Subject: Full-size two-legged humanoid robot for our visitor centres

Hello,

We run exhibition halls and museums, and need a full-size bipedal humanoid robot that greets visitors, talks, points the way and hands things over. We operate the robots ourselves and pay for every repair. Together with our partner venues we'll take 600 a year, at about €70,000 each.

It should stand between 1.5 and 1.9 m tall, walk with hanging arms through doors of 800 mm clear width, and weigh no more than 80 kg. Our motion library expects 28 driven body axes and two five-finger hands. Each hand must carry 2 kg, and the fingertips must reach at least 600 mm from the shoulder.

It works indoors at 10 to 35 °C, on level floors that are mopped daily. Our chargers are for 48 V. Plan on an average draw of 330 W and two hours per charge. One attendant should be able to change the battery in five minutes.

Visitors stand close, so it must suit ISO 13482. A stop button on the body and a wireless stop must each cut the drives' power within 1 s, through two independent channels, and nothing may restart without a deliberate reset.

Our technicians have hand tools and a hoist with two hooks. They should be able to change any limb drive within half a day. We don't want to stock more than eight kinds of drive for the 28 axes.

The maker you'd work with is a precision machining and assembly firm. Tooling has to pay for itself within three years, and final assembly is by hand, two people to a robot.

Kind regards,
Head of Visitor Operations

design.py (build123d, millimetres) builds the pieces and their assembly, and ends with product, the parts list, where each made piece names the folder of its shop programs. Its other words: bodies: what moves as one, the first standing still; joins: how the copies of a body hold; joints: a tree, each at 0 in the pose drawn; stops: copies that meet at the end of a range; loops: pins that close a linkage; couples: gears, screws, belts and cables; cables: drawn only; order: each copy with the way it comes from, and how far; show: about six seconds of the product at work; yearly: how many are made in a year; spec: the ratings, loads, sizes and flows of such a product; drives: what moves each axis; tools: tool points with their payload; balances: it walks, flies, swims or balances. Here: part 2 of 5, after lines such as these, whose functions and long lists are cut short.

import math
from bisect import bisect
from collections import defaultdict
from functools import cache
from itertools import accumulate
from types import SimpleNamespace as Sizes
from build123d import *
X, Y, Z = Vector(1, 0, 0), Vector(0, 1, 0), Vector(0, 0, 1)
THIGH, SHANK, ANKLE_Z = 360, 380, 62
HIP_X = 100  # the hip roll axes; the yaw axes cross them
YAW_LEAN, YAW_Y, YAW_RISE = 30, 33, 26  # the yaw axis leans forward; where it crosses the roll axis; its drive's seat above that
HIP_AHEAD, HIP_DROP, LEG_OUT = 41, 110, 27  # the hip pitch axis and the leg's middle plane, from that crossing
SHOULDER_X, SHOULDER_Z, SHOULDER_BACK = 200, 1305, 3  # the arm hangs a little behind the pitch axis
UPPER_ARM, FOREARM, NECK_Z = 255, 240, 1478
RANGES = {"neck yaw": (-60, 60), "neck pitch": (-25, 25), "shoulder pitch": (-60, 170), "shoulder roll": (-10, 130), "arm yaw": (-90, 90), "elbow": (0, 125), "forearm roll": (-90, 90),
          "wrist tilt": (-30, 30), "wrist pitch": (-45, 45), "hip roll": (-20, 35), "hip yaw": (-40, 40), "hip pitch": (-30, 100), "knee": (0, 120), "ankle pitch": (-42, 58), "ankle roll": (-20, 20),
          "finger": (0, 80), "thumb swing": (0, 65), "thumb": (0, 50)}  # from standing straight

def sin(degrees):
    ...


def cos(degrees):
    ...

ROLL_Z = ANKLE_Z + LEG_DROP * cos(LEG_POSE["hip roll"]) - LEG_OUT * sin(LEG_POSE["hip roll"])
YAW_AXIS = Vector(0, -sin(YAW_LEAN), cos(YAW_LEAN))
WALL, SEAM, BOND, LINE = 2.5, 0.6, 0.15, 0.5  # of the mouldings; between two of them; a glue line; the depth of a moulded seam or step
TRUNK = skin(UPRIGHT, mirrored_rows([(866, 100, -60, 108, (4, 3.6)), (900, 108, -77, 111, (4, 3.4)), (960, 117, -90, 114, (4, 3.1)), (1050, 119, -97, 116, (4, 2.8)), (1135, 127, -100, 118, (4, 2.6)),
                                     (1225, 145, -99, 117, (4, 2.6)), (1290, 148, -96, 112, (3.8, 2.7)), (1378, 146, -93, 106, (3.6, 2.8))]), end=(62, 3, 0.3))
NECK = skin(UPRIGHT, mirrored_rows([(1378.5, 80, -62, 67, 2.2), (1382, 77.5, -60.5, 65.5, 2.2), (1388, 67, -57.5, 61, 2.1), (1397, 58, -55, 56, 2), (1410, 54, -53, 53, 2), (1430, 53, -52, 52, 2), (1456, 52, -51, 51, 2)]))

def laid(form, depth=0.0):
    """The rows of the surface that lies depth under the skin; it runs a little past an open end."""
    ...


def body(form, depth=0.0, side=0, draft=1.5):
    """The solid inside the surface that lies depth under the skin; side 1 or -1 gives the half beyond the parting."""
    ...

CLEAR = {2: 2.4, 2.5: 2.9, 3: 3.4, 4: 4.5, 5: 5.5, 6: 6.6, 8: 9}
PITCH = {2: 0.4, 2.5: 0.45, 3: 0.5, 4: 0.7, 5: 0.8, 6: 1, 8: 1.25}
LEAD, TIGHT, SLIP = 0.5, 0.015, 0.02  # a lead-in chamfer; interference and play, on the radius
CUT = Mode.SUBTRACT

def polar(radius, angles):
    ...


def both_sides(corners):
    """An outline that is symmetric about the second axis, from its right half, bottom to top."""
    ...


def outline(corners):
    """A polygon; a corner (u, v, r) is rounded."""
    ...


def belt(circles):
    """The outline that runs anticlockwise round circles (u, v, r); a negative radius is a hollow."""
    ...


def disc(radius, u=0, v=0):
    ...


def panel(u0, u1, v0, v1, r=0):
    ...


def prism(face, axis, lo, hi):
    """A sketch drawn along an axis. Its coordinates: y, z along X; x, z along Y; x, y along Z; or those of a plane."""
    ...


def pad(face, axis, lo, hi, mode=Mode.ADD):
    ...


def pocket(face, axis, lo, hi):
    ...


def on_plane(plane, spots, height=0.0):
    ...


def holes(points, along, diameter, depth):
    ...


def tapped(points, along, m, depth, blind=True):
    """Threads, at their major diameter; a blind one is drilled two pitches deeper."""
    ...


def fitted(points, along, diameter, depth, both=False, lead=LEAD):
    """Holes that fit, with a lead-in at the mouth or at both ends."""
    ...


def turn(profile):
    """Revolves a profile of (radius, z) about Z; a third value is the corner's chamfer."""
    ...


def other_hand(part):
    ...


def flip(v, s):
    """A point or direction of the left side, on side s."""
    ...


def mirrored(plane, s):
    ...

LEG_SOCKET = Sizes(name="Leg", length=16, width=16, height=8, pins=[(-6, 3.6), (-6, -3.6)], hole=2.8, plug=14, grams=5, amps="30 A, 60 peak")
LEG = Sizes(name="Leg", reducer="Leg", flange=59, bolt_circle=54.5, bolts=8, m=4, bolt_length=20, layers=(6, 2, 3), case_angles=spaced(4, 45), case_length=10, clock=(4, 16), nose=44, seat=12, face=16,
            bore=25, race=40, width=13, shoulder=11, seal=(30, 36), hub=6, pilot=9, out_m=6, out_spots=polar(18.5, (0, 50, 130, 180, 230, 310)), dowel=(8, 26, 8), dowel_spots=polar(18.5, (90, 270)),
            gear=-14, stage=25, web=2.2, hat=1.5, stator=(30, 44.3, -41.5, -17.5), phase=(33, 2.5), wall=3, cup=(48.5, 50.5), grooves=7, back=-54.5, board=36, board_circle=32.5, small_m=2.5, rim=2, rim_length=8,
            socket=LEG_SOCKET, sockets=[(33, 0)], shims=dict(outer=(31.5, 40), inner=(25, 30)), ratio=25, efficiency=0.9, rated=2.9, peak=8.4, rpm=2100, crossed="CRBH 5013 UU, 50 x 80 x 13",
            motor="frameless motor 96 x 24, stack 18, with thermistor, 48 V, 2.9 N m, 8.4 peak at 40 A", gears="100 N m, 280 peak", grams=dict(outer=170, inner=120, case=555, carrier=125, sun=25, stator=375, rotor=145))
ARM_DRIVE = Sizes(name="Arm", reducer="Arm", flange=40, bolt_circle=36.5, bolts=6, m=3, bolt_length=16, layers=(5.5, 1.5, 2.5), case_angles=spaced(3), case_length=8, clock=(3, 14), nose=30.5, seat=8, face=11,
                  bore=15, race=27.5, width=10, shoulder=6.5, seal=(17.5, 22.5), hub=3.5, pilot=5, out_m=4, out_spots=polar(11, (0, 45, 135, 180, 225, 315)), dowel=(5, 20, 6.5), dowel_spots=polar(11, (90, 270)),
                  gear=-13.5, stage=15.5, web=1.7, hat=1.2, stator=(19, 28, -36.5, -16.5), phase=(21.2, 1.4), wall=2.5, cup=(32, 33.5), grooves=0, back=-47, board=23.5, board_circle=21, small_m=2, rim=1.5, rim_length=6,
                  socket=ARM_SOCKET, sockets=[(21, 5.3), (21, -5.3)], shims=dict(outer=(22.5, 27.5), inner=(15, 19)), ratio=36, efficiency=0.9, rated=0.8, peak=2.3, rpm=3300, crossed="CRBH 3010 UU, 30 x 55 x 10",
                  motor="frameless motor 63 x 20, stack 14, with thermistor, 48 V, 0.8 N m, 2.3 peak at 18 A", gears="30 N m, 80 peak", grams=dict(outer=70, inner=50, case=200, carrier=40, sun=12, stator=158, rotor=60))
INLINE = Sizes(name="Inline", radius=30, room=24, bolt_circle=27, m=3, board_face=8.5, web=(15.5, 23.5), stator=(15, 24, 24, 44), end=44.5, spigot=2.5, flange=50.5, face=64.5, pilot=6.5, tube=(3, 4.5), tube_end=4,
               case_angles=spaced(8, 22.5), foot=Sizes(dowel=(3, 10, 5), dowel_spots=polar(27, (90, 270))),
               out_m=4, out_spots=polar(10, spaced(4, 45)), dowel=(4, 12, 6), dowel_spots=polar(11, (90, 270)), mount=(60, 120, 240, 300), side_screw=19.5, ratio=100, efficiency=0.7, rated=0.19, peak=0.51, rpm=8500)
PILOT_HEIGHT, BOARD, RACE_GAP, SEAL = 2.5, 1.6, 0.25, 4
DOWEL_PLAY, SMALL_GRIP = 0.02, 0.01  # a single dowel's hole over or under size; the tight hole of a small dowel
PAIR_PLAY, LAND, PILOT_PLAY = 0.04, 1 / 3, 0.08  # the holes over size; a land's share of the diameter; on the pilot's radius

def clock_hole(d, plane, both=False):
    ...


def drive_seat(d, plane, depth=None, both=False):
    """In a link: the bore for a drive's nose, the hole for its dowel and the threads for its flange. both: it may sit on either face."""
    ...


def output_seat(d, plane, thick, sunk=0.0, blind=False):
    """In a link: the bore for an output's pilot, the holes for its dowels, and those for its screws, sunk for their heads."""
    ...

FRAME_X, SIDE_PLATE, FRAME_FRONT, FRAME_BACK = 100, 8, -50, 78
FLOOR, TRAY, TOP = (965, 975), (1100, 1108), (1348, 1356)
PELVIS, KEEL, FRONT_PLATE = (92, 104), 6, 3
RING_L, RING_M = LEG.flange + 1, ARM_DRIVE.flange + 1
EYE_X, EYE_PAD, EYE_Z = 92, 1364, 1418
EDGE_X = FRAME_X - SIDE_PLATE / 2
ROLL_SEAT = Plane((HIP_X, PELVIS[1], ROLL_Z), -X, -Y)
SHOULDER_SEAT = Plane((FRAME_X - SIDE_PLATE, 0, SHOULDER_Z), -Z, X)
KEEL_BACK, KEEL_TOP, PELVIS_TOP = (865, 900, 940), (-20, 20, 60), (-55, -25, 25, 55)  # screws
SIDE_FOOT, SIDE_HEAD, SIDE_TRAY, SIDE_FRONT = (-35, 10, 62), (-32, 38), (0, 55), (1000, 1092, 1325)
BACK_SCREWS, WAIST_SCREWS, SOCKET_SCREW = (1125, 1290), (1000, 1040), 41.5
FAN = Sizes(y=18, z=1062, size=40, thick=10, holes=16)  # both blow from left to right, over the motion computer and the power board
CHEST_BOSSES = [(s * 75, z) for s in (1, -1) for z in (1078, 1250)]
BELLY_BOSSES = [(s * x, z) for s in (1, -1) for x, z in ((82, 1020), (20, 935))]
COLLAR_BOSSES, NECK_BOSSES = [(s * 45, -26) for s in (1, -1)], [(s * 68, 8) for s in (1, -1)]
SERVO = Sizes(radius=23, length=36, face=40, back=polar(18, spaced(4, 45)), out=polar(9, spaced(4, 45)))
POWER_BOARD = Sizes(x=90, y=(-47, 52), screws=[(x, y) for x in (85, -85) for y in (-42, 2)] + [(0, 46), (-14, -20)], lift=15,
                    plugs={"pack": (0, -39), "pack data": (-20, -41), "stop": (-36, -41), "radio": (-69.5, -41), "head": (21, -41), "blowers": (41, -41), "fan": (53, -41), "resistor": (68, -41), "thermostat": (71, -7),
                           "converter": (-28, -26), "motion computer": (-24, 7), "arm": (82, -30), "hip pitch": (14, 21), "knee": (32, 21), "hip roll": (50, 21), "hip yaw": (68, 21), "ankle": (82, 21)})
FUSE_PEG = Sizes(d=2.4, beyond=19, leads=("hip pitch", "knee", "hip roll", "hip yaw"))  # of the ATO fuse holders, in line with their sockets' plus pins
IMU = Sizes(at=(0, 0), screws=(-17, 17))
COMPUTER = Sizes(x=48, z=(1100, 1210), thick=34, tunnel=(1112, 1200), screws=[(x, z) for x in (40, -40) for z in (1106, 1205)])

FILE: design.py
BLOWER = Sizes(radius=24, thick=15, mouth=20, levels=(1135, 1185), lugs=polar(27, (60, 240)))
HOOD = Sizes(wall=1.2, depth=6.2, back=38, bosses=[(-58, 1106), (-58, 1206)], boss=11)
SIDE_UNIT = Sizes(y=24, z=1008, screws=26)  # the brake resistor on the left plate, the radio stop on the right
CONTROLLER = Sizes(x=60, y=(-10, 75), thick=32, screws=[(x, y) for x in (50, -50) for y in (0, 65)])
CAMERA = Sizes(z=987, screws=22.5)
SPEAKER = Sizes(z=1290, screws=29)
CONVERTER = Sizes(z=1050, screws=24, x=29, half=18, thick=13)  # a quarter brick, on the plate that cools it
PACK = Sizes(x=85, y=(-22, 112), height=128, lip=102, screws=55, socket=1123, socket_screws=12)
RAIL = Sizes(z=1216, half=6, inner=80, screws=(-5, 55))
GROMMET = Sizes(at=(27, 72), hole=32)  # for the legs' cables


def make_pelvis_plate():
    with BuildPart() as plate:
        pad(belt([(HIP_X, ROLL_Z, RING_L), (62, FLOOR[0] - 6, 6), (-62, FLOOR[0] - 6, 6), (-HIP_X, ROLL_Z, RING_L), (-30, ROLL_Z - 72, -20), (30, ROLL_Z - 72, -20)]), Y, *PELVIS)
        for s in (1, -1):
            drive_seat(LEG, mirrored(ROLL_SEAT, s))
            pocket(panel(s * 26 - 14, s * 26 + 14, 905, 944, 7), Y, *PELVIS)  # for the leg's cable and a hexagon key
        holes([(0, PELVIS[0], z) for z in KEEL_BACK], Y, CLEAR[6], PELVIS[1] - PELVIS[0])
        tapped([(x, sum(PELVIS) / 2, FLOOR[0]) for x in PELVIS_TOP], -Z, 6, 12)
    return plate.part


def make_keel():
    with BuildPart() as keel:
        pad(outline([(PELVIS[0], 850), (PELVIS[0], FLOOR[0]), (-36, FLOOR[0]), (-36, 942, 8), (68, 850, 8)]), X, -KEEL, KEEL)
        pocket(outline([(70, 872, 7), (70, 943, 7), (-10, 943, 7)]), X, -KEEL, KEEL)
        tapped([(0, PELVIS[0], z) for z in KEEL_BACK], -Y, 6, 14)
        tapped([(0, y, FLOOR[0]) for y in KEEL_TOP], -Z, 6, 12)
    return keel.part


def make_floor_plate():
    thick = FLOOR[1] - FLOOR[0]
    with BuildPart() as plate:
        pad(outline(both_sides([(FRAME_X, FRAME_FRONT, 3), (FRAME_X, FRAME_BACK, 8), (66, PELVIS[1], 8)])), Z, *FLOOR)
        for s in (1, -1):
            pocket(panel(s * 48 - 22, s * 48 + 22, -32, 42, 8), Z, *FLOOR)
            holes([flip((*GROMMET.at, FLOOR[0]), s)], Z, GROMMET.hole, thick)
        holes([(0, y, FLOOR[0]) for y in KEEL_TOP] + [(x, sum(PELVIS) / 2, FLOOR[0]) for x in PELVIS_TOP], Z, CLEAR[6], thick)
        holes([(s * EDGE_X, y, FLOOR[0]) for s in (1, -1) for y in SIDE_FOOT], Z, CLEAR[4], thick)
        tapped([(x, y, FLOOR[0]) for x, y in POWER_BOARD.screws] + [(x, IMU.at[1], FLOOR[0]) for x in IMU.screws], Z, 3, thick, blind=False)
    return plate.part


def make_side_plate():
    """Its holes go through, so that one plate serves both sides."""
    inner = FRAME_X - SIDE_PLATE
    with BuildPart() as plate:
        pad(outline([(FRAME_FRONT, FLOOR[1]), (FRAME_BACK, FLOOR[1]), (FRAME_BACK, 1310, 10), (48, TOP[0]), (-42, TOP[0]), (FRAME_FRONT, 1338, 5)]), X, inner, FRAME_X)
        for window in ((-36, -8, 995, 1085), (44, 64, 1118, 1198), (-33, 61, 1230, 1254)):
            pocket(panel(*window, 8), X, inner, FRAME_X)
        drive_seat(ARM_DRIVE, SHOULDER_SEAT, both=True)
        holes([(inner, FAN.y, FAN.z)], X, FAN.size - 4, SIDE_PLATE)
        holes([(inner, y, sum(TRAY) / 2) for y in SIDE_TRAY] + [(inner, y, RAIL.z) for y in RAIL.screws], X, CLEAR[4], SIDE_PLATE)
        for k in (1, -1):
            tapped([(inner, FAN.y + k * FAN.holes, FAN.z + k * FAN.holes), (inner, k * SOCKET_SCREW, SHOULDER_Z), (inner, SIDE_UNIT.y + k * SIDE_UNIT.screws, SIDE_UNIT.z)], X, 3, SIDE_PLATE, blind=False)
        tapped([(EDGE_X, y, FLOOR[1]) for y in SIDE_FOOT], Z, 4, 11)
        tapped([(EDGE_X, y, TOP[0]) for y in SIDE_HEAD], -Z, 4, 9)
        tapped([(EDGE_X, FRAME_FRONT, z) for z in SIDE_FRONT], Y, 4, 8)
        tapped([(EDGE_X, FRAME_BACK, z) for z in BACK_SCREWS + WAIST_SCREWS], -Y, 3, 9)
    return plate.part


def make_top_plate():
    thick = TOP[1] - TOP[0]
    with BuildPart() as plate:
        pad(panel(-FRAME_X, FRAME_X, -42, 48, 4), Z, *TOP)
        for s in (1, -1):
            pad(disc(FRAME_X - EYE_X, s * EYE_X), Z, TOP[1], EYE_PAD)
            tapped([(s * EYE_X, 0, TOP[0])], Z, 8, EYE_PAD - TOP[0], blind=False)
            holes([(s * EDGE_X, y, TOP[0]) for y in SIDE_HEAD], Z, CLEAR[4], thick)
        holes(on_plane(Plane.XY, SERVO.back, TOP[0]), Z, CLEAR[3], thick)
        tapped(on_plane(Plane.XY, COLLAR_BOSSES + NECK_BOSSES, TOP[0]), Z, 3, thick, blind=False)
        pocket(panel(-18, 18, 26, 41, 7), Z, *TOP)  # the head's cables
    return plate.part


def make_pack_tray():
    inner = FRAME_X - SIDE_PLATE
    with BuildPart() as tray:
        pad(outline(both_sides([(inner, PACK.y[0], 3), (inner, FRAME_BACK, 6), (70, PACK.lip, 6)])), Z, *TRAY)
        pocket(panel(-38, 38, 0, 80, 8), Z, *TRAY)
        holes(on_plane(Plane.XY, CONTROLLER.screws, TRAY[0]), Z, CLEAR[3], TRAY[1] - TRAY[0])
        holes(on_plane(Plane.XY, CONTROLLER.screws, TRAY[1]), -Z, 6.5, 4.5)
        for s in (1, -1):
            tapped([(s * inner, y, sum(TRAY) / 2) for y in SIDE_TRAY], X * -s, 4, 10)
        tapped([(s * PACK.screws, PACK.lip, sum(TRAY) / 2) for s in (1, -1)], -Y, 4, 10)
        tapped([(s * PACK.socket_screws, PACK.y[0], sum(TRAY) / 2) for s in (1, -1)], Y, 3, 8)
    return tray.part


def make_pack_rail():
    """It runs in a groove of the pack, which it leads onto the socket and holds down; z = 0 is its middle."""
    face, half = FRAME_X - SIDE_PLATE, RAIL.half
    with BuildPart() as rail:
        pad(outline([(PACK.y[0], -half), (FRAME_BACK - 12, -half), (FRAME_BACK, 3 - half, 1), (FRAME_BACK, half - 3, 1), (FRAME_BACK - 12, half), (PACK.y[0], half)]), X, RAIL.inner, face)
        tapped([(face, y, 0) for y in RAIL.screws], -X, 4, face - RAIL.inner, blind=False)
    return rail.part


def blower_planes():
    return [Plane((COMPUTER.x + BLOWER.radius + 2, FRONT_FACE, z), X, -Y) for z in BLOWER.levels]


def unit_screws():
    """x and z of the screws that hold units to the front plate."""
    return [*COMPUTER.screws, *((s * unit.screws, unit.z) for unit in (CAMERA, SPEAKER, CONVERTER) for s in (1, -1)), *((p.X, p.Z) for at in blower_planes() for p in on_plane(at, BLOWER.lugs))]


def make_front_plate():
    front = FRAME_FRONT - FRONT_PLATE
    with BuildPart() as plate:
        pad(outline(both_sides([(30, 925, 5), (36, 972, 5), (FRAME_X + 1.5, 985, 5), (FRAME_X + 1.5, 1334, 5)])), Y, front, FRAME_FRONT)
        for x0, x1, z0, z1 in ((-66, -34, 1022, 1092), (34, 66, 1022, 1092), (-36, 36, 1122, 1196), (-60, 60, 1218, 1256), (-84, -42, 1270, 1320), (42, 84, 1270, 1320)):
            pocket(panel(x0, x1, z0, z1, 6), Y, front, FRAME_FRONT)
        holes([(s * EDGE_X, front, z) for s in (1, -1) for z in SIDE_FRONT], Y, CLEAR[4], FRONT_PLATE)
        holes([(x, front, z) for x, z in CHEST_BOSSES + BELLY_BOSSES + HOOD.bosses], Y, 4, FRONT_PLATE)
        holes([(x, front, z) for x, z in unit_screws()], Y, CLEAR[3], FRONT_PLATE)
    return plate.part


def make_power_board():
    with BuildPart() as board:
        pad(panel(-POWER_BOARD.x, POWER_BOARD.x, *POWER_BOARD.y), Z, 0, BOARD)
        holes(on_plane(Plane.XY, POWER_BOARD.screws), Z, 3.2, BOARD)
        holes([(s * x - LEG_SOCKET.pins[0][1], y + FUSE_PEG.beyond, 0) for x, y in map(POWER_BOARD.plugs.get, FUSE_PEG.leads) for s in (1, -1)], Z, FUSE_PEG.d, BOARD)
    return board.part


STRIP_Z, STRIP, POD = 1382, 3, (42, 46)  # the camera pod, from the eye


def make_shoulder_strip():
    with BuildPart() as strip:
        pad(belt([(0, 0, 9), (math.hypot(*POD), 0, 9)]), Z, 0, STRIP)
        holes([(0, 0, 0)], Z, CLEAR[8], STRIP)
        holes([(math.hypot(*POD), 0, 0)], Z, CLEAR[3], STRIP)
    return strip.part


# ---------------------------------------------------------------- neck and head frame, in the neck's frame
SHEET, NECK_SHEET = 3, 4  # both are bent to a radius of their thickness
NECK_FOOT = TOP[1] + SERVO.face - NECK_Z
FACE_Y, FACE_X, FACE_Z = -56, 46, (34, 116)
VISOR_BOSSES, HEAD_POSTS, EYE_LEVEL, POST_END = [(34, 46), (34, 104), (-8, 46), (-8, 104)], [(3, 46), (23, 46), (13, 104)], 75, 47


def angle_section(sheet, u, v, reach_u, reach_v):
    """A sheet bent square, with its outer corner at u, v; the legs run to reach_u and reach_v."""
    su, sv = math.copysign(sheet, reach_u - u), math.copysign(sheet, reach_v - v)
    return outline([(u, v, 2 * sheet), (reach_u, v), (reach_u, v + sv), (u + su, v + sv, sheet), (u + su, reach_v), (u, reach_v)])


def make_neck_bracket():
    face = SERVO.face / 2
    with BuildPart() as bracket:
        pad(angle_section(NECK_SHEET, face + NECK_SHEET, NECK_FOOT, -16, 22), Y, -22, 22)
        holes(on_plane(Plane.XY, SERVO.out, NECK_FOOT), Z, CLEAR[3], NECK_SHEET)
        holes(on_plane(Plane.YZ, SERVO.back, face), X, CLEAR[3], NECK_SHEET)
    return bracket.part


def make_head_bracket():
    face = -SERVO.face / 2
    with BuildPart() as bracket:
        pad(angle_section(SHEET, face - SHEET, FACE_Y, FACE_X, 16), Z, -16, FACE_Z[1])
        pad(outline([(FACE_Y, FACE_Z[0]), (FACE_Y + 12, FACE_Z[0]), (-16, -16, 8), (16, -16, 8), (16, 40, 8), (FACE_Y + 20, FACE_Z[1]), (FACE_Y, FACE_Z[1])]), X, face - SHEET, FACE_X, Mode.INTERSECT)
        holes(on_plane(Plane.YZ, SERVO.out, face - SHEET), X, CLEAR[3], SHEET)
        holes([(x, FACE_Y, z) for x, z in VISOR_BOSSES], Y, 4, SHEET)
        holes([(x, FACE_Y, z) for x, z in HEAD_POSTS + [(-8, EYE_LEVEL), (CAMERA.screws * 2 - 8, EYE_LEVEL)]], Y, CLEAR[3], SHEET)
    return bracket.part


# ---------------------------------------------------------------- hip
HUB = 12  # thickness of the brackets at an output
ROLL_OUT = Plane((0, PELVIS[1] - LEG.face - YAW_Y, 0), X, -Y)
YAW_PLANE = Plane((0, 0, 0), X, YAW_AXIS)
YAW_SEAT = Plane(YAW_AXIS * YAW_RISE, YAW_PLANE.from_local_coords((cos(112.5), sin(112.5), 0)), -YAW_AXIS)
YAW_OUT = Plane(YAW_AXIS * (YAW_RISE - LEG.face), X, -YAW_AXIS)
PITCH_SEAT = Plane((-LEG.seat / 2, -HIP_AHEAD, -HIP_DROP), Y, X)
KEY_WAY = 8


def leaning(along, level):
    """y and z of a point that lies so far behind the yaw axis, and so far up it."""
    p = YAW_PLANE.from_local_coords((0, along, level))
    return p.Y, p.Z


def roll_section(stock=0.0):
    """The corners of the roll bracket's extrusion, with stock on its seats and ends."""
    front, back, under, top, end = ROLL_OUT.origin.Y - HUB, ROLL_OUT.origin.Y + stock, YAW_RISE - LEG.seat, YAW_RISE + stock, -RING_L - stock

    def meeting(y, level):
        return y, leaning((y + level * sin(YAW_LEAN)) / cos(YAW_LEAN), level)[1]

    return [(front, -30 - stock), (back, -30 - stock), meeting(back, top), leaning(end, top), leaning(end, under), (*meeting(front, under), 6.5)]


def make_roll_bracket():
    back = ROLL_OUT.origin.Y
    with BuildPart() as bracket:
        pad(outline(roll_section()), X, -RING_L, RING_L)
        pocket(panel(-70, 70, -70, 100) - belt([(0, 0, RING_L), (30, 90, 10), (-30, 90, 10)]), YAW_PLANE, 2, YAW_RISE)
        pocket(panel(-70, 70, -40, 70) - belt([(0, 0, 30), (44, 60, 10), (-44, 60, 10)]), Y, 28, back)
        drive_seat(LEG, YAW_SEAT, depth=LEG.seat + 2)
        clock_hole(LEG, mirrored(YAW_SEAT, -1))  # for the right leg
        output_seat(LEG, ROLL_OUT, HUB)
        holes([p for p in on_plane(ROLL_OUT, LEG.out_spots, back + 70) if p.Z < 1], Y, KEY_WAY, 45)  # a hexagon key reaches the lower screws
    return bracket.part


def make_pitch_bracket():
    top, flat = YAW_RISE - LEG.face, 27
    with BuildPart() as bracket:
        pad(disc(30) & panel(-30, 30, -flat, flat), YAW_PLANE, top - HUB, top)
        pad(belt([(-HIP_AHEAD, -HIP_DROP, RING_L), (*leaning(flat - 8, top - HUB), 8), (*leaning(-flat, top), 0), (-62, -27, -22)]), X, -LEG.seat / 2, LEG.seat / 2)
        drive_seat(LEG, PITCH_SEAT, both=True)
        output_seat(LEG, YAW_OUT, HUB, blind=True)  # so that the web keeps its whole root
    return bracket.part


# ---------------------------------------------------------------- thigh and knee
FORK, MEMBER, MEMBER_HALF, STEP, SPINE, SPINE_END = 14, 10, 40, (68, 92), 7, 286
PITCH_OUT = Plane((LEG.face - LEG.seat / 2 - LEG_OUT, 0, 0), Y, X)
KNEE_SEAT = Plane((33, 0, 0), -Z, -X)
KNEE_LEVER, KNEE_PHASE, KNEE_HUB = 50, 65, 18.5  # the lever points forward and up; near its dead centres the driver holds the link's force to 6 kN
LEVER = Vector(0, -cos(KNEE_PHASE), sin(KNEE_PHASE))
LINK, LINK_OUT, LINK_EYE, LINK_PIN, LINK_PLAY = 5, 1.3, 13, 8, 0.2  # half the link's width; its middle, outside the leg's
BUSH, F7, S6 = 1, 0.012, 0.017  # the wall of a wrapped bush, whose seat is H7; on the radius, a pin that runs in it, and one that is pressed into H7
CIRCLIP = Sizes(groove=7.6, width=1.1, thick=1, outer=9.8, land=1.2)  # DIN 471, 16 x 1
KNEE_BEARING = Sizes(bore=12.5, race=23.5, width=16, shaft=12.49, collar=16, boss=27.5)  # 3005-2RS, double row; g6
KNEE_END, KNEE_WASHER = FORK + KNEE_BEARING.width, 3
# The knee's stops: a urethane ring on a steel pin in each thigh member, with the ankle's lead between them. The lever's flank meets them when the leg is straight,
# and the shank's back when it is folded. The drive's peak squeezes them by about 3, or 5 degrees; the link stays clear of the shank for 8.
BUMPER = Sizes(radius=16, pin=12, bore=5.85, width=10)
LEVER_FLANK = 180 - KNEE_PHASE - math.degrees(math.acos((KNEE_HUB - LINK_EYE) / KNEE_LEVER))  # the way that it faces; like the shank's back, it touches the hub
BUMPER_SPOT, = polar((KNEE_HUB + BUMPER.radius) / cos((RANGES["knee"][1] - LEVER_FLANK) / 2), [(RANGES["knee"][1] + LEVER_FLANK) / 2])  # from the knee
SPINE_SCREWS, COVER_SCREWS, THIGH_BOSSES = (80, 150, 215, 279), (104, 250), [(18, 135), (17, 240)]
SPINE_PINS = Sizes(dowel=(6, 20, 10), dowel_spots=[(0, -264), (0, -125)])  # the round one is next to the knee's bearings
CHEEK_SCREWS, BUTTON_SINK = [(s * 34, -THIGH) for s in (-1, 1)], 3.6


def thigh_member(s, hip, head):
    """What both members have: s is 1 for the outer one; hip is where its head lies across the leg, and head its radius."""
    def across(a, b):
        return sorted((s * a, s * b))

    bend = 18 if head < MEMBER_HALF else -40
    side = belt([(0, 0, head), (bend - MEMBER_HALF, -110, bend), (*CHEEK_SCREWS[0], 4.5), (0, -THIGH, 29), (*CHEEK_SCREWS[1], 4.5), (MEMBER_HALF - bend, -110, bend)])
    pad(side & panel(-70, 70, -STEP[1], 70), X, *hip)
    pad(side & panel(-70, 70, -THIGH - 40, -STEP[0]), X, *across(FORK, FORK + MEMBER))
    pad(panel(-SPINE, SPINE, -SPINE_END, -STEP[0], 3), X, *across(0, FORK))
    for k in (1, -1):
        pocket(outline([(k * SPINE, -STEP[1] - 8, 6.5), (k * 35, -STEP[1] - 8, 6.5), (k * 34, -SPINE_END, 6.5), (k * SPINE, -SPINE_END, 6.5)]), X, *across(FORK, FORK + MEMBER - 4))
    pad(disc(KNEE_BEARING.boss, 0, -THIGH), X, *across(FORK, KNEE_END + 1))
    fitted([(s * FORK, k * BUMPER_SPOT[0], BUMPER_SPOT[1] - THIGH) for k in (1, -1)], X * s, BUMPER.pin - DOWEL_PLAY, MEMBER)  # one hole for the left leg, one for the right
    fitted([(s * FORK, 0, -THIGH)], X * s, 2 * (KNEE_BEARING.race - TIGHT / 2), KNEE_BEARING.width)
    holes([(s * FORK, 0, -THIGH)], X * s, 2 * KNEE_BEARING.race - 4, KNEE_BEARING.width + 1)
    fitted(on_plane(Plane.YZ, SPINE_PINS.dowel_spots), X * s, SPINE_PINS.dowel[0] + (PAIR_PLAY if s > 0 else -DOWEL_PLAY), FORK + MEMBER)
    tapped(on_plane(Plane.YZ, CHEEK_SCREWS, s * FORK), X * s, 3, MEMBER, blind=False)


def boss_spots():
    return [(k * y, -depth) for y, depth in THIGH_BOSSES for k in (1, -1)]


def make_inner_thigh_member():
    face = PITCH_OUT.origin.X
    with BuildPart() as member:
        thigh_member(-1, (face, face + MEMBER), 34)
        pad(outline(both_sides([(SPINE, -STEP[1] - 7), (SPINE, -STEP[1], 6.5), (SPINE + 7, -STEP[1]), (SPINE + 7, -STEP[0])])), X, face, face + MEMBER)
        output_seat(LEG, PITCH_OUT, MEMBER, BUTTON_SINK)
        tapped([(0, 0, -d) for d in SPINE_SCREWS], -X, 5, 14)
        tapped([(-FORK - MEMBER, 0, -d) for d in COVER_SCREWS], X, 3, 9)
        holes(on_plane(Plane.YZ, boss_spots(), -FORK), -X, 8.5, MEMBER)  # a screwdriver reaches the shell's screws
    return member.part


def make_outer_thigh_member():
    face = KNEE_SEAT.origin.X
    with BuildPart() as member:
        thigh_member(1, (face - LEG.seat, face), RING_L)
        for y, z in boss_spots():
            pad(disc(6, y, z), X, FORK + MEMBER, face)
        drive_seat(LEG, KNEE_SEAT)
        holes([(0, 0, -d) for d in SPINE_SCREWS], X, CLEAR[5], face)
        holes([(face, 0, -d) for d in SPINE_SCREWS], -X, 9.5, face - 18)
        holes(on_plane(Plane.YZ, boss_spots(), FORK), X, 3.9, face - FORK)
    return member.part


CRANK_FACE = KNEE_SEAT.origin.X - LEG.face
CRANK_PIN = [CRANK_FACE - LINK_OUT + k * (LINK + LINK_PLAY) for k in (-1, 1)]  # its shoulder and its groove, from the crank's face
CRANK_TIP = CRANK_PIN[1] + CIRCLIP.width + CIRCLIP.land


def knee_crank(stock=0.0):
    """The pin is one with the crank. stock: what is left on its radius for grinding."""
    with BuildPart() as crank:
        pad(belt([(0, 0, 27), (0, KNEE_LEVER, LINK_EYE)]), Z, 0, MEMBER)
        pad(disc(LINK_EYE - 2, 0, KNEE_LEVER), Z, MEMBER, CRANK_PIN[0])
        pad(disc(LINK_PIN - F7 + stock, 0, KNEE_LEVER), Z, CRANK_PIN[0], CRANK_TIP)
        chamfer(crank.edges().group_by(Axis.Z)[-1], 0.3 + stock)
        pocket(disc(LINK_EYE, 0, KNEE_LEVER) - disc(CIRCLIP.groove, 0, KNEE_LEVER), Z, CRANK_PIN[1], CRANK_PIN[1] + CIRCLIP.width)
        output_seat(LEG, Plane.XY, MEMBER, BUTTON_SINK)
    return crank.part


def make_knee_crank():
    return knee_crank()


def make_knee_link():
    waist = 6
    with BuildPart() as link:
        pad(belt([(0, 0, LINK_EYE), (-waist - 20, -30, -20), (-waist - 20, 30 - THIGH, -20), (0, -THIGH, LINK_EYE), (waist + 20, 30 - THIGH, -20), (waist + 20, -30, -20)]), X, -LINK, LINK)
        fitted([(LINK, 0, 0), (LINK, 0, -THIGH)], -X, 2 * (LINK_PIN + BUSH), 2 * LINK, both=True)
    return link.part


def pulled_pin(steps, m, thread):
    """A pin with an outline of (radius, z), drilled through and tapped at both ends, so that it can be drawn."""
    lo, hi, core = steps[0][1], steps[-1][1], (m - PITCH[m]) / 2
    with BuildPart() as pin:
        turn([(m / 2, lo), *steps, (m / 2, hi), (m / 2, hi - thread), (core, hi - thread), (core, lo + thread), (m / 2, lo + thread)])
    return pin.part


def knee_pin(stock=0.0):
    """It slides in last; a screw in its end clamps both inner rings to the shank."""
    shaft, head, tip = KNEE_BEARING.shaft + stock, KNEE_END + KNEE_WASHER, 0.5 - KNEE_END
    return pulled_pin([(shaft, tip, 1 + stock), (shaft, KNEE_END), (KNEE_BEARING.collar, KNEE_END), (KNEE_BEARING.collar, head, LEAD)], 8, 16)


def make_knee_pin():
    return knee_pin()


# ---------------------------------------------------------------- shank, ankle and foot
ANKLE_DRIVES, SHANK_HALF, ANKLE_FORK, ANKLE_SLOT = {"upper": 124, "lower": 222}, 13, (17, 23), 44  # a web of 15 stays between the drives' pockets
CALF = Sizes(half=18, front=-41, top=68, foot=280, wedge=20)  # the thick length of the shank, in which the drives lie; the web widens backward like a wedge
ANKLE_SEATS = {"upper": Plane((ARM_DRIVE.seat - CALF.half, 0, -ANKLE_DRIVES["upper"]), Y, -X), "lower": Plane((CALF.half - ARM_DRIVE.seat, 0, -ANKLE_DRIVES["lower"]), Y, X)}
# The rods' lower balls, from the ankle. At any pitch and roll the long rod swings outside the lower drive's back, its plugs and its lead.
HEEL, ROD_X, ROD_BALL, ROD_END = (68, 8), 48, 8, Sizes(eye=11.5, width=7, thread=(14, 30))
THRUST_WASHER, END_PLAY = 1, 0.2  # the play is that of the cross with its two washers in either fork
ANKLE_LEVER, CRANK, CROSS, CROSS_LEAD = math.hypot(*HEEL), 8, ANKLE_FORK[0] - THRUST_WASHER - END_PLAY / 2, 1
ANKLE_PIN, CROSS_BORE, PULLER = 6, 5, (5, 8)  # the journals; the ends that are pressed into the cross, and the axle's rear journal; the thread that draws a pin
HEEL_BAR = 8
SHIN_BOSSES, LINK_SLOT, LINK_PIN_END = [(-42, 62), (-25, 292)], [LINK_OUT + k * (LINK + 0.3) for k in (-1, 1)], 6
LINK_SLOT_FLOOR = Plane.XY.rotated((-28, 0, 0)).offset(15)  # it falls backward, as the link lies when the knee is folded
FOOT_PLATE, SOLE, SOLE_CORNERS = (-56, -50), 6, [(47, -124, 44), (54, -60, 120), (45, 40, 200), (44, 115, 33)]
SOLE_HOLES = (12, 9)  # for the heads of the cradle's screws and the shoe's
CRADLE, CRADLE_SCREWS, SHOE_BOSSES = 10, (-32, 0, 40, 68), [(22, -88), (-22, -88), (20, 95), (-20, 95)]

def make_left_shank():
    upper, lower = ANKLE_DRIVES.values()
    lever, (inner, outer), tip = (KNEE_LEVER * LEVER.Y, KNEE_LEVER * LEVER.Z), ANKLE_FORK, -SHANK - 12
    (rib, _), (low_rib, low_boss) = SHIN_BOSSES
    side = belt([(0, 0, KNEE_HUB), (*lever, LINK_EYE), (rib + 20, -40, 20), (rib - 20, -70, -20), (-28, -upper + 20, 20), (-28, -lower - 4, 20), (low_rib - 20, -low_boss + 8, -20), (low_rib + 20, -low_boss - 8, 20),
                 (-32, -333, -20), (0, -SHANK, 12), (32, -305, -20), (0, -lower, RING_M), (0, -upper, RING_M), (32, -64, -20), (KNEE_HUB - 10, -42, 10)])  # its back is flat for the bumpers
    with BuildPart() as shank:
        pad(side, X, -SHANK_HALF, SHANK_HALF)
        pad(side & panel(CALF.front, 60, CALF.wedge - lower, -CALF.top), X, -CALF.half, 0)
        pad(side & panel(CALF.front, 60, -CALF.foot, -upper - CALF.wedge), X, 0, CALF.half)
        pad(side & panel(-40, 40, -SHANK - 20, ANKLE_SLOT + 16 - SHANK), X, -outer, outer)
        pad(disc(KNEE_BEARING.collar), X, -FORK, FORK)  # bears on the inner rings
        for seat in ANKLE_SEATS.values():
            (x, _, z), back, room = seat.origin, -seat.z_dir.X, RING_M + 0.5
            pocket(belt([(0, z, room), (60, z + back * CALF.wedge, room - CALF.wedge)]), X, *sorted((x, back * CALF.half)))
            drive_seat(ARM_DRIVE, seat)
        pocket(panel(*LINK_SLOT, -70, 30), LINK_SLOT_FLOOR, 0, 50)
        pocket(outline(both_sides([(inner + 2 * CROSS_LEAD, tip - CROSS_LEAD), (inner, tip + CROSS_LEAD), (inner, ANKLE_SLOT - SHANK, 6.5)])), Y, -40, 40)
        fitted([(FORK, 0, 0)], -X, 2 * KNEE_BEARING.bore, 2 * FORK)
        fitted([(SHANK_HALF, *lever)], -X, 2 * LINK_PIN, SHANK_HALF)
        holes([(0, *lever)], -X, 2 * LINK_PIN_END, SHANK_HALF)
        for s in (1, -1):
            fitted([(s * outer, 0, -SHANK)], X * -s, 2 * (ANKLE_PIN + BUSH), outer - inner)
        for y, depth in SHIN_BOSSES:
            holes([(0, y, -depth)], Y, 3.9, 8)
            holes([(0, y + 8, -depth)], Y, 8.5, 70)
    return shank.part


def make_right_shank():
    return other_hand(make_left_shank())


def link_pin(stock=0.0):
    """Both ends are pressed into the shank's fork, up to the shoulder; the link runs between them."""
    (lo, hi), small, journal, large = LINK_SLOT, LINK_PIN_END + S6 + stock, LINK_PIN - F7 + stock, LINK_PIN + S6 + stock
    return pulled_pin([(small, -SHANK_HALF, 1 + stock), (small, lo), (journal, lo, 0.3 + stock), (journal, hi), (large, hi + 1), (large, SHANK_HALF, 0.3 + stock)], *PULLER)


def make_link_pin():
    return link_pin()


CRANK_BOSS = ROD_X - ROD_BALL - (CALF.half - ARM_DRIVE.seat + ARM_DRIVE.face)


def make_ankle_crank():
    with BuildPart() as crank:
        pad(belt([(0, 0, 17), (ANKLE_LEVER, 0, 8)]), Z, 0, CRANK)
        pad(disc(8, ANKLE_LEVER), Z, CRANK, CRANK_BOSS)
        output_seat(ARM_DRIVE, Plane.XY, CRANK)
        tapped([(ANKLE_LEVER, 0, 0)], Z, 8, CRANK_BOSS, blind=False)
    return crank.part


def ankle_rod(centres):
    start, thread = ROD_END.thread[0] + 3, 22
    with BuildPart() as rod:
        turn([(0, start), (4, start, 0.8), (4, start + thread), (5, start + thread + 1), (5, centres - start - thread - 1), (4, centres - start - thread), (4, centres - start, 0.8), (0, centres - start)])
    return rod.part


def make_long_ankle_rod():
    return ankle_rod(SHANK - ANKLE_DRIVES["upper"])


def make_short_ankle_rod():
    return ankle_rod(SHANK - ANKLE_DRIVES["lower"])


def make_ankle_cross():
    with BuildPart() as cross:
        pad(outline(both_sides([(9, -CROSS), (CROSS, -9), (CROSS, 9), (9, CROSS)])), Z, -10, 10)
        chamfer(cross.edges().filter_by(Plane.XY), CROSS_LEAD)
        fitted([(-CROSS, 0, 0)], X, 2 * CROSS_BORE, 2 * CROSS, both=True, lead=0.3)
        fitted([(0, -CROSS, 0)], Y, 2 * CROSS_BORE, 2 * CROSS, both=True, lead=0.3)
    return cross.part


def ankle_journal(stock):
    """The outer end of an ankle pin, with the shoulder that stops on the cross."""
    return [(CROSS_BORE + S6 + stock, CROSS), (ANKLE_PIN - F7 + stock, CROSS, 0.3 + stock), (ANKLE_PIN - F7 + stock, ANKLE_FORK[1], 0.3 + stock)]


def ankle_axle(stock=0.0):
    """The roll axis: it goes in from the toe, since the heel stands behind it."""
    rear = CROSS_BORE - F7 + stock
    return pulled_pin([(rear, -ANKLE_FORK[1], LEAD + stock), (rear, -CROSS), (CROSS_BORE + S6 + stock, 1 - CROSS), *ankle_journal(stock)], *PULLER)


def make_ankle_axle():
    return ankle_axle()


def ankle_stub(stock=0.0):
    return pulled_pin([(CROSS_BORE + S6 + stock, CROSS_BORE + 0.5, LEAD + stock), *ankle_journal(stock)], *PULLER)


def make_ankle_stub():
    return ankle_stub()


def make_ankle_cradle():
    inner, outer, base, (y, z) = *ANKLE_FORK, FOOT_PLATE[1], HEEL
    with BuildPart() as cradle:
        pad(outline([(-42, base), (y + 12, base), (y + 12, z + 12, 12), (y - 12, z + 12, 12), (y - 16, base + 18, 8), (outer + 8, base + 18, 8), (outer, -14, 8), (outer, 10), (inner + CROSS_LEAD, 10),
                     (inner, 10 - CROSS_LEAD), (inner, -24, 6.5), (-inner, -24, 6.5), (-inner, 10 - CROSS_LEAD), (-inner - CROSS_LEAD, 10), (-outer, 10), (-outer, base + 18, 8), (-42, base + 18, 4)]), X, -CRADLE, CRADLE)
        pocket(panel(-CRADLE, CRADLE, 0, 11) - disc(CRADLE), Y, -outer, outer)
        fitted([(0, -outer, 0)], Y, 2 * (ANKLE_PIN + BUSH), outer - inner)
        fitted([(0, inner, 0)], Y, 2 * (CROSS_BORE + BUSH), outer - inner)  # its tools and its bush come through the front eye
        fitted([(CRADLE, y, z)], -X, 2 * HEEL_BAR, 2 * CRADLE)
        tapped([(0, v, base) for v in CRADLE_SCREWS], Z, 6, 12)
    return cradle.part


def heel_bar(stock=0.0):
    """Its middle is pressed into the cradle, up to the collar."""
    end, seat, arm, collar = ROD_X - ROD_BALL, HEEL_BAR + S6 + stock, HEEL_BAR - 0.1, HEEL_BAR + 1.5
    return pulled_pin([(arm, -end, LEAD), (arm, -CRADLE - 1), (seat, -CRADLE), (seat, CRADLE), (collar, CRADLE), (collar, CRADLE + 2), (arm, CRADLE + 4), (arm, end, LEAD)], 8, 16)


def make_heel_bar():
    return heel_bar()


def make_foot_plate():
    thick = FOOT_PLATE[1] - FOOT_PLATE[0]
    with BuildPart() as plate:
        pad(outline(both_sides([(36, -111, 30), (46, -60, 60), (37, 40, 100), (35, 106, 22)])), Z, *FOOT_PLATE)
        holes([(0, v, FOOT_PLATE[0]) for v in CRADLE_SCREWS], Z, CLEAR[6], thick)
        holes(on_plane(Plane.XY, SHOE_BOSSES, FOOT_PLATE[0]), Z, 4.5, thick)
    return plate.part


def make_sole():
    with BuildPart() as sole:
        pad(outline(both_sides(SOLE_CORNERS)), Z, FOOT_PLATE[0] - SOLE, FOOT_PLATE[0])
        for spots, diameter in zip(([(0, v) for v in CRADLE_SCREWS], SHOE_BOSSES), SOLE_HOLES):
            holes(on_plane(Plane.XY, spots, FOOT_PLATE[0]), -Z, diameter, SOLE)
    return sole.part


# ---------------------------------------------------------------- arm
KNUCKLE, KNUCKLE_FOOT, KNUCKLE_SCREW = (22, 30), (44, 52), 10
KNUCKLE_HEAD, KNUCKLE_WAIST, KNUCKLE_ROOT = 19, 14, 5  # the upright: its radius at the output, half its width, and the fillet in which it meets the foot
KNUCKLE_OUT = Plane((KNUCKLE[0], 0, 0), Y, X)
INLINE_SEAT = Plane((0, 0, -KNUCKLE_FOOT[1]), -X, -Z)
INLINE_OUT = Plane((0, 0, -KNUCKLE_FOOT[1] - INLINE.face), X, -Z)
RING_X = KNUCKLE[0] - ARM_DRIVE.face  # where a drive's seat lies, for its output to meet the knuckle
SHOULDER_OUT = Plane((FRAME_X - SIDE_PLATE + ARM_DRIVE.face - SHOULDER_X, 0, 0), Z, X)
SHOULDER_ROLL_SEAT = Plane((0, RING_X + SHOULDER_BACK, 0), -X, Y)
ELBOW_SEAT = Plane((RING_X, 0, -UPPER_ARM), Z, X)
SLEEVE_BOSSES, FOREARM_BOSSES = [(13, 136), (13, 172)], (160, 194)
WRIST_FORK, WRIST_YOKE, WRIST_PIN, WRIST_BASE = (17.5, 23.5), (12, 16), 2.5, (18, 24)  # the prongs stand outside the sweep of the yoke's levers
FOREARM_RAILS, FOREARM_WEB, FOREARM_WINDOW = (11, 17), 3, 146
CROWN = Sizes(half=5, width=26, top=200, crotch=218)  # the solid end of the spine, from which the prongs taper: half its thickness and width, and depths
BLADE_WAY = 2.6  # round the blade of a straight driver, on its way over the crown to the output's screws
WRIST_CAP = Sizes(radius=8, thick=1.5)
PUSH_X, PUSH_TOP, PUSH_BALL, PUSH_STROKE = 16, 134, 6, 44  # the wrist actuators' balls
HAND_SCREWS = [(x, y) for x in (7, -7) for y in (20, -20)]


def make_shoulder_bracket():
    face, plate = SHOULDER_OUT.origin.X, SHOULDER_ROLL_SEAT.origin.Y
    side = belt([(0, 0, RING_M), (-58, 42, -20), (face + 2, 20, 2), (face + 2, -20, 2), (-58, -42, -20)])
    with BuildPart() as bracket:
        pad(side, Y, plate, plate + ARM_DRIVE.seat)
        pad(side & panel(face, -64, -30, 30), Y, -17, plate)
        pocket(panel(face + 8, -50, -18, 18, 4.2), Y, -17, plate)
        drive_seat(ARM_DRIVE, SHOULDER_ROLL_SEAT)
        output_seat(ARM_DRIVE, SHOULDER_OUT, 8)
    return bracket.part


def make_knuckle():
    """Carries an in-line drive on the output of a shoulder roll or elbow drive."""
    top, under, (face, edge), root = -KNUCKLE_FOOT[0], -KNUCKLE_FOOT[1], KNUCKLE, KNUCKLE_ROOT
    flank = [(edge, under, 0), (edge, top, 0), (KNUCKLE_WAIST + root, top + root, -root), (KNUCKLE_WAIST + 20, -32, -20)]
    with BuildPart() as knuckle:
        pad(outline([(-edge, under), (edge, under), (edge, edge), (face, edge), (face, top, root), (-edge, top)]), Y, -edge, edge)
        keep(prism(belt([*flank, (0, 0, KNUCKLE_HEAD), *((-y, z, r) for y, z, r in reversed(flank))]), X, -edge, edge))
        pocket(disc(2 * edge) - panel(-edge, edge, -edge, edge, 16), Z, under, top + root)
        pocket(panel(-22, 8, -12, 12, 6.5), Z, under, top)  # the cables and the plug
        output_seat(ARM_DRIVE, KNUCKLE_OUT, KNUCKLE[1] - KNUCKLE[0], 4.2)
        holes(on_plane(INLINE_SEAT, polar(INLINE.bolt_circle, INLINE.mount)), Z, CLEAR[INLINE.m], top - under)
        fitted(on_plane(INLINE_SEAT, INLINE.foot.dowel_spots), Z, INLINE.foot.dowel[0] + PAIR_PLAY, top - under, lead=0.3)  # two dowels centre the drive and take its reaction
        for s in (1, -1):
            tapped([(s * edge, k * KNUCKLE_SCREW, (top + under) / 2) for k in (1, -1)], X * -s, 3, 6)
    return knuckle.part


def make_elbow_bracket():
    top = INLINE_OUT.origin.Z
    with BuildPart() as bracket:
        pad(outline([(RING_X + 8, -18), (RING_X + 8, 22), (-18, 22, 16), (-18, -18, 16)]), Z, top - 8, top)
        pad(belt([(-16, top - 7, 2), (-26, 80 - UPPER_ARM, -20), (-14, 49 - UPPER_ARM, -8), (0, -UPPER_ARM, RING_M), (42, 66 - UPPER_ARM, -20), (20, top - 7, 2)]), X, RING_X, RING_X + ARM_DRIVE.seat)
        drive_seat(ARM_DRIVE, ELBOW_SEAT)
        output_seat(INLINE, INLINE_OUT, 8)
        holes([(RING_X, y, -depth) for y, depth in SLEEVE_BOSSES], X, 3.9, ARM_DRIVE.seat)
    return bracket.part


def make_forearm_spine():
    top, (inner, outer), (gap, prong), half = INLINE_OUT.origin.Z, FOREARM_RAILS, WRIST_FORK, CROWN.half
    front = both_sides([(prong, -FOREARM - half), (prong, WRIST_CAP.radius + 1 - FOREARM, 6), (CROWN.width, -CROWN.crotch, 10), (outer, -CROWN.top - 1, 6), (outer, -FOREARM_WINDOW - 7, 6),
                        (PUSH_X + 4, -FOREARM_WINDOW, 6), (PUSH_X + 4, top - 8)])
    with BuildPart() as spine:
        pad(outline(front), Y, -half, half)
        keep(prism(belt([(0, -FOREARM, half), (0, top, half)]), X, -CROWN.width, CROWN.width))
        for s in (1, -1):
            pocket(panel(-inner, inner, -CROWN.top, top, 5.2), Y, *sorted((s * FOREARM_WEB, s * half)))
        for x, y in INLINE.out_spots:
            pocket(panel(x - BLADE_WAY, x + BLADE_WAY, y - BLADE_WAY, y + BLADE_WAY), Z, -FOREARM, -FOREARM_WINDOW)
        pad(panel(-PUSH_X - 4, PUSH_X + 4, -WRIST_YOKE[1], WRIST_YOKE[1]), Z, top - 8, top)
        pad(outline([(PUSH_X - 4, top - 8), (PUSH_X - 4, -PUSH_TOP - 4, 2.9), (PUSH_X + 4, -PUSH_TOP - 4, 4), (PUSH_X + 4, top - 8)]), Y, -WRIST_YOKE[1], WRIST_YOKE[1])
        pocket(panel(-gap, gap, -FOREARM - 20, -CROWN.crotch, 5.2), Y, -half, half)
        pocket(panel(-8.5, 8.5, -FOREARM_WINDOW, top - 8, 2.1), Y, -half, half)  # the cable's way out
        output_seat(INLINE, INLINE_OUT, 8)
        fitted([(-prong, 0, -FOREARM)], X, 2 * WRIST_PIN - DOWEL_PLAY, 2 * prong)
        holes([(-outer, 0, -depth) for depth in FOREARM_BOSSES], X, 3.9, 2 * outer)
        for s in (1, -1):
            tapped([(PUSH_X, s * WRIST_YOKE[1], -PUSH_TOP)], Y * -s, 4, 8)
    return spine.part


def make_wrist_cross():
    x, y = WRIST_FORK[0] - 0.1, WRIST_YOKE[0] - 0.1
    with BuildPart() as cross:
        pad(outline(both_sides([(5, -y), (x, -5), (x, 5), (5, y)])), Z, -5, 5)
        chamfer(cross.edges().filter_by(Plane.XY), CROSS_LEAD)
        fitted([(-x, 0, 0)], X, 2 * WRIST_PIN + 0.05, 2 * x, both=True)
        fitted([(0, -y, 0)], Y, 2 * WRIST_PIN + 0.05, 2 * y, both=True)
    return cross.part


def make_wrist_cap():
    with BuildPart() as cap:
        pad(disc(WRIST_CAP.radius) - disc(WRIST_PIN + 0.1), Z, 0, WRIST_CAP.thick)
    return cap.part


def make_wrist_yoke():
    (inner, outer), (top, under) = WRIST_YOKE, WRIST_BASE
    with BuildPart() as yoke:
        pad(panel(-12, 12, -25, 25, 4), Z, -under, -top)
        for s in (1, -1):
            pad(outline([(-12, -under), (12, -under), (12, -top), (9, -6.5, 4.2), (PUSH_X + 4, -4, 3.9), (PUSH_X + 4, 4, 3.9), (-6, 6.5, 5.9), (-12, -top)]), Y, *sorted((s * inner, s * outer)))
            pocket(disc(10, s * 15.5), Z, -under, -top)  # the fork's prongs and their caps swing in here
        fitted([(0, -outer, 0)], Y, 2 * WRIST_PIN - DOWEL_PLAY, 2 * outer, both=True)
        tapped([(PUSH_X, -outer, 0)], Y, 4, 2 * outer, blind=False)
        holes(on_plane(Plane.XY, HAND_SCREWS, -under), Z, CLEAR[3], under - top)
    return yoke.part


# ---------------------------------------------------------------- mouldings
BOSS_DRAFT, BOSS_FLOOR, SINK, PILOT = 1, 2.5, 3.2, 1.4  # SINK: the radius of a screw's well; PILOT: of a hole for a 3.5 tapping screw
FINGER = [(-4, 0.65, 0.8, 4.1), (0.5, 0.7, 0.15, 4.2), (0.5, 0.7, -1, 4.2), (90, 1.5, -1, 5.2)]  # a locating rib's sections: height over the seam, half thickness, from and to inside the wall
INSERT = 2  # the wall of panels that are bonded behind or over a window


def cone(foot, along, radius, length, draft=BOSS_DRAFT):
    return Solid.make_cone(radius, radius + length * math.tan(math.radians(draft)), length, Plane(foot, z_dir=along))


def wall(form, side):
    add(body(form, 0, side))
    add(body(form, WALL, side), mode=CUT)


def layer(form, side, depth, window):
    """A panel that follows the skin at a depth, inside a window."""
    add(body(form, depth, side) & window)
    add(body(form, depth + INSERT, side), mode=CUT)


def sunk_bosses(form, feet, along, hole=CLEAR[3], sink=SINK, reach=120):
    """Wells that reach from the outside to the frame, each with a screw through its floor."""
    for foot in map(Vector, feet):
        add(cone(foot, along, sink + 1.6, reach) & body(form, WALL / 2))
        add(cone(foot + along * BOSS_FLOOR, along, sink, reach), mode=CUT)
    holes(feet, along, hole, BOSS_FLOOR)


def blind_bosses(form, feet, along, side=0):
    """Bosses for tapping screws that come from inside; each is cored nearly to the wall."""
    for foot in map(Vector, feet):
        boss = cone(foot, along, PILOT + 1.7, 120, BOSS_DRAFT / 2) & body(form, WALL / 2, side)
        add(boss)
        depth = min((p - foot).dot(along) for p, _ in body(form, WALL, side).find_intersection_points(Axis(foot, along)) if (p - foot).dot(along) > 1)
        add(cone(foot, along, PILOT, min(round(depth - 1), 30), -BOSS_DRAFT / 2), mode=CUT)


def fingers(form, side, stations):
    """Ribs inside both edges of a half shell, which reach past the seam and hold the other half flush."""
    rows = laid(form, WALL)
    for x in stations:
        a, b = next(pair for pair in zip(rows, rows[1:]) if pair[1][0] > x)
        y0, y1, mid = (a[k] + (b[k] - a[k]) * (x - a[0]) / (b[0] - a[0]) for k in (1, 2, 6))
        for y, way in ((y0, 1), (y1, -1)):
            tip, neck, root, top = (form[0] * Pos(x, y, mid + side * h) * panel(-half, half, way * near, way * far).outer_wire() for h, half, near, far in FINGER)
            add(Solid.make_loft([root, top], ruled=True) & body(form, WALL / 2, side))
            add(Solid.make_loft([tip, neck], ruled=True))


def end_drafts(form, side):
    """Wedges that give a half shell's open ends their draft; the crown keeps the full length."""
    at, rows, start, end = form
    for row, out, closed in ((rows[0], -1, start), (rows[-1], 1, end)):
        if not closed:
            crown, lean = row[4 if side > 0 else 3], -out * sin(0.7)
            wedge = outline([(row[0] + lean * h, crown - side * h) for h in (-10, 70)] + [(row[0] + out * 9, crown - side * h) for h in (70, -10)])
            yield at * prism(wedge, Y, -99, 99)


def trim(*tools):
    for tool in tools:
        add(tool, mode=CUT)


def keep(tool):
    add(tool, mode=Mode.INTERSECT)


def front_view(corners, front=-200, back=200):
    return prism(outline(both_sides(corners)), Y, front, back)


def side_view(corners, left=-200, right=200):
    return prism(outline(corners), X, left, right)


def grown(face, by):
    return Face(face.outer_wire().offset_2d(by))


# the trunk
CHEST_EDGE = [(56, 1015, 30), (112, 1073, 80), (140, 1108), (200, 1108)]
BACK_EDGE, BELLY_EDGE = [(70, 1062, 30), (140, 1108), (200, 1108)], [(44, 875, 12), (92, 913, 40), (122, 968), (200, 968)]
WAIST_EDGE = 958
COLLAR = outline(both_sides([(62, 1342, 12), (80, 1368), (80, 1400)]))
ARC = outline(both_sides([(54, 1226, 30), (92, 1187, 150), (112, 1150), (114.5, 1151), (97, 1188, 150), (58, 1239, 36)]))
BELLY_WINDOW, CAMERA_WINDOW = panel(-72, 72, 967, 1006, 18), panel(-28, 28, 971, 1003, 5)
BELLY_VENTS = Sizes(x=(-13.5, -4.5, 4.5, 13.5), z=(877, 884))
ARM_HOLE = belt([(0, 1304, 59), (0, 1270, 40)])
GRILLE = outline([(-22, 1202, 8), (-15, 1112, 8), (34, 1112, 12), (30, 1202, 8)])
PACK_WINDOW = panel(-PACK.x - 2, PACK.x + 2, TRAY[0] - 6, TRAY[1] + PACK.height + 2, 4)
STOP_BUTTON, STOP_PANEL, PORTS = 1290, 100, (-56, 0, 56)
FRONT_FACE = FRAME_FRONT - FRONT_PLATE


def beside(edge, level, lift):
    """All that lies between an edge of the trunk's shells and a level; the edge leans, for draft."""
    face, along = Plane.XZ * outline(both_sides([(u, v + lift, *r) for u, v, *r in edge] + [(200, level)])), Vector(0, 200, 5)
    return Solid.extrude(Pos(-along) * face, along * 2)


def above(edge, lift=0.0):
    return beside(edge, 1500, lift)


def below(edge, lift=0.0):
    return beside(edge, 800, lift)


def flank_openings():
    """Arm holes, grille windows and the notches for the eyes: all are open toward the parting."""
    return [tool for s in (1, -1) for tool in (prism(ARM_HOLE, X, *sorted((s * 108, s * 160))), prism(GRILLE, X, *sorted((s * 108, s * 160))), prism(panel(s * (EYE_X + 3) - 11, s * (EYE_X + 3) + 11, -7.5, 7.5, 6), Z, 1360, 1390))]


def collar_gap():
    return prism(grown(COLLAR, SEAM), Y, -200, 200)


def make_chest_shell():
    with BuildPart() as shell:
        wall(TRUNK, -1)
        keep(above(CHEST_EDGE))
        trim(collar_gap(), prism(ARC, Y, -200, 0), *flank_openings())
        blind_bosses(TRUNK, [(x, FRONT_FACE, z) for x, z in CHEST_BOSSES], -Y)
    return shell.part


def make_belly_shell():
    with BuildPart() as shell:
        wall(TRUNK, -1)
        keep(above(BELLY_EDGE))
        trim(above(CHEST_EDGE, -SEAM), prism(BELLY_WINDOW, Y, -200, 0), *(prism(panel(x - 2, x + 2, *BELLY_VENTS.z, 1.5), Y, -200, 0) for x in BELLY_VENTS.x))
        blind_bosses(TRUNK, [(x, FRONT_FACE, z) for x, z in BELLY_BOSSES], -Y, -1)
    return shell.part


def back_feet(levels):
    return [(s * EDGE_X, FRAME_BACK, z) for s in (1, -1) for z in levels]


def make_back_shell():
    with BuildPart() as shell:
        wall(TRUNK, 1)
        keep(above(BACK_EDGE))
        trim(collar_gap(), prism(PACK_WINDOW, Y, 0, 200), *flank_openings())
        sunk_bosses(TRUNK, [(0, STOP_PANEL, STOP_BUTTON)], Y, 22.4, 20)  # for a 22 mm panel button
        sunk_bosses(TRUNK, back_feet(BACK_SCREWS), Y)
        fingers(TRUNK, 1, [1218])
    return shell.part


def make_waist_shell():
    with BuildPart() as shell:
        wall(TRUNK, 1)
        keep(above([(200, WAIST_EDGE)]))
        trim(above(BACK_EDGE, -SEAM))
        sunk_bosses(TRUNK, back_feet(WAIST_SCREWS), Y)
        fingers(TRUNK, 1, [982, 1034])
    return shell.part


def make_light_arc():
    with BuildPart() as arc:
        layer(TRUNK, -1, WALL + BOND, Solid.make_loft([Pos(0, y, 0) * (Plane.XZ * grown(ARC, lap).outer_wire()) for y, lap in ((0, 5), (-110, 3.5))], ruled=True))
    return arc.part


def make_belly_panel():
    with BuildPart() as part:
        layer(TRUNK, -1, WALL + BOND, prism(grown(BELLY_WINDOW, 4), Y, -200, 0))
        pocket(CAMERA_WINDOW, Y, -200, 0)
        holes([(s * 50, -100, 976) for s in (1, -1)], Y, 5, 30)  # air ports
    return part.part


@cache
def make_left_grille():
    with BuildPart() as grille:
        layer(TRUNK, 0, WALL + BOND, prism(grown(GRILLE, 4), X, 100, 160))
        for k in range(10):
            pocket(panel(-12, 25, 1119 + 8 * k, 1122 + 8 * k, 1.4), X, 100, 160)
    return grille.part


def make_right_grille():
    return other_hand(make_left_grille())


def make_air_hood():
    """A channel from the computer to the right grille; the frame's plates are its fourth wall."""
    (lo, hi), skin_, front, edge = COMPUTER.tunnel, HOOD.wall, FRONT_FACE - BLOWER.thick, -FRAME_X - 1.8
    with BuildPart() as hood:
        add(body(TRUNK, HOOD.depth) & prism(panel(-160, -COMPUTER.x - 0.3, front - skin_, HOOD.back), Z, lo - skin_, hi + skin_))
        trim(body(TRUNK, HOOD.depth + skin_) & prism(panel(-160, 0, front, HOOD.back - skin_), Z, lo, hi))
        pocket(outline([(0, FRONT_FACE), (0, 60), (-FRAME_X - 0.3, 60), (-FRAME_X - 0.3, FRAME_FRONT + 0.3), (edge, FRAME_FRONT + 0.3), (edge, FRONT_FACE)]), Z, lo - 9, hi + 9)
        pocket(panel(-16, 29, lo + 4, hi - 3, 5), X, -160, -108)
        for x, z in HOOD.bosses:
            pad(disc(5.5, x, z), Y, FRONT_FACE - HOOD.boss, FRONT_FACE)
            holes([(x, FRONT_FACE, z)], -Y, 2 * PILOT, HOOD.boss)
    return hood.part


def collar_feet(spots):
    return on_plane(Plane.XY, spots, TOP[1])


def make_collar():
    with BuildPart() as collar:
        wall(TRUNK, 0)
        keep(prism(COLLAR, Y, -200, 200))
        pocket(belt([(0, 0, 34), (0, 22, 24)]), Z, 1360, 1400)
        holes(collar_feet(NECK_BOSSES), Z, 13, 40)
        holes([(x, -79 + abs(x) / 11, 1340) for x in PORTS], Z, 5, 40)  # sound ports for the microphones
        sunk_bosses(TRUNK, collar_feet(COLLAR_BOSSES), Z)
    return collar.part


def make_neck_sleeve():
    with BuildPart() as sleeve:
        wall(NECK, 0)
        for foot in collar_feet(NECK_BOSSES):
            add((cone(foot, Z, SINK + 1.6, 60) & body(NECK, WALL / 2)).fuse(cone(foot, Z, SINK + 1.6, NECK[1][0][0] + 1 - TOP[1])))
            add(cone(foot + Z * BOSS_FLOOR, Z, SINK, 60), mode=CUT)
        holes(collar_feet(NECK_BOSSES), Z, CLEAR[3], BOSS_FLOOR)
    return sleeve.part
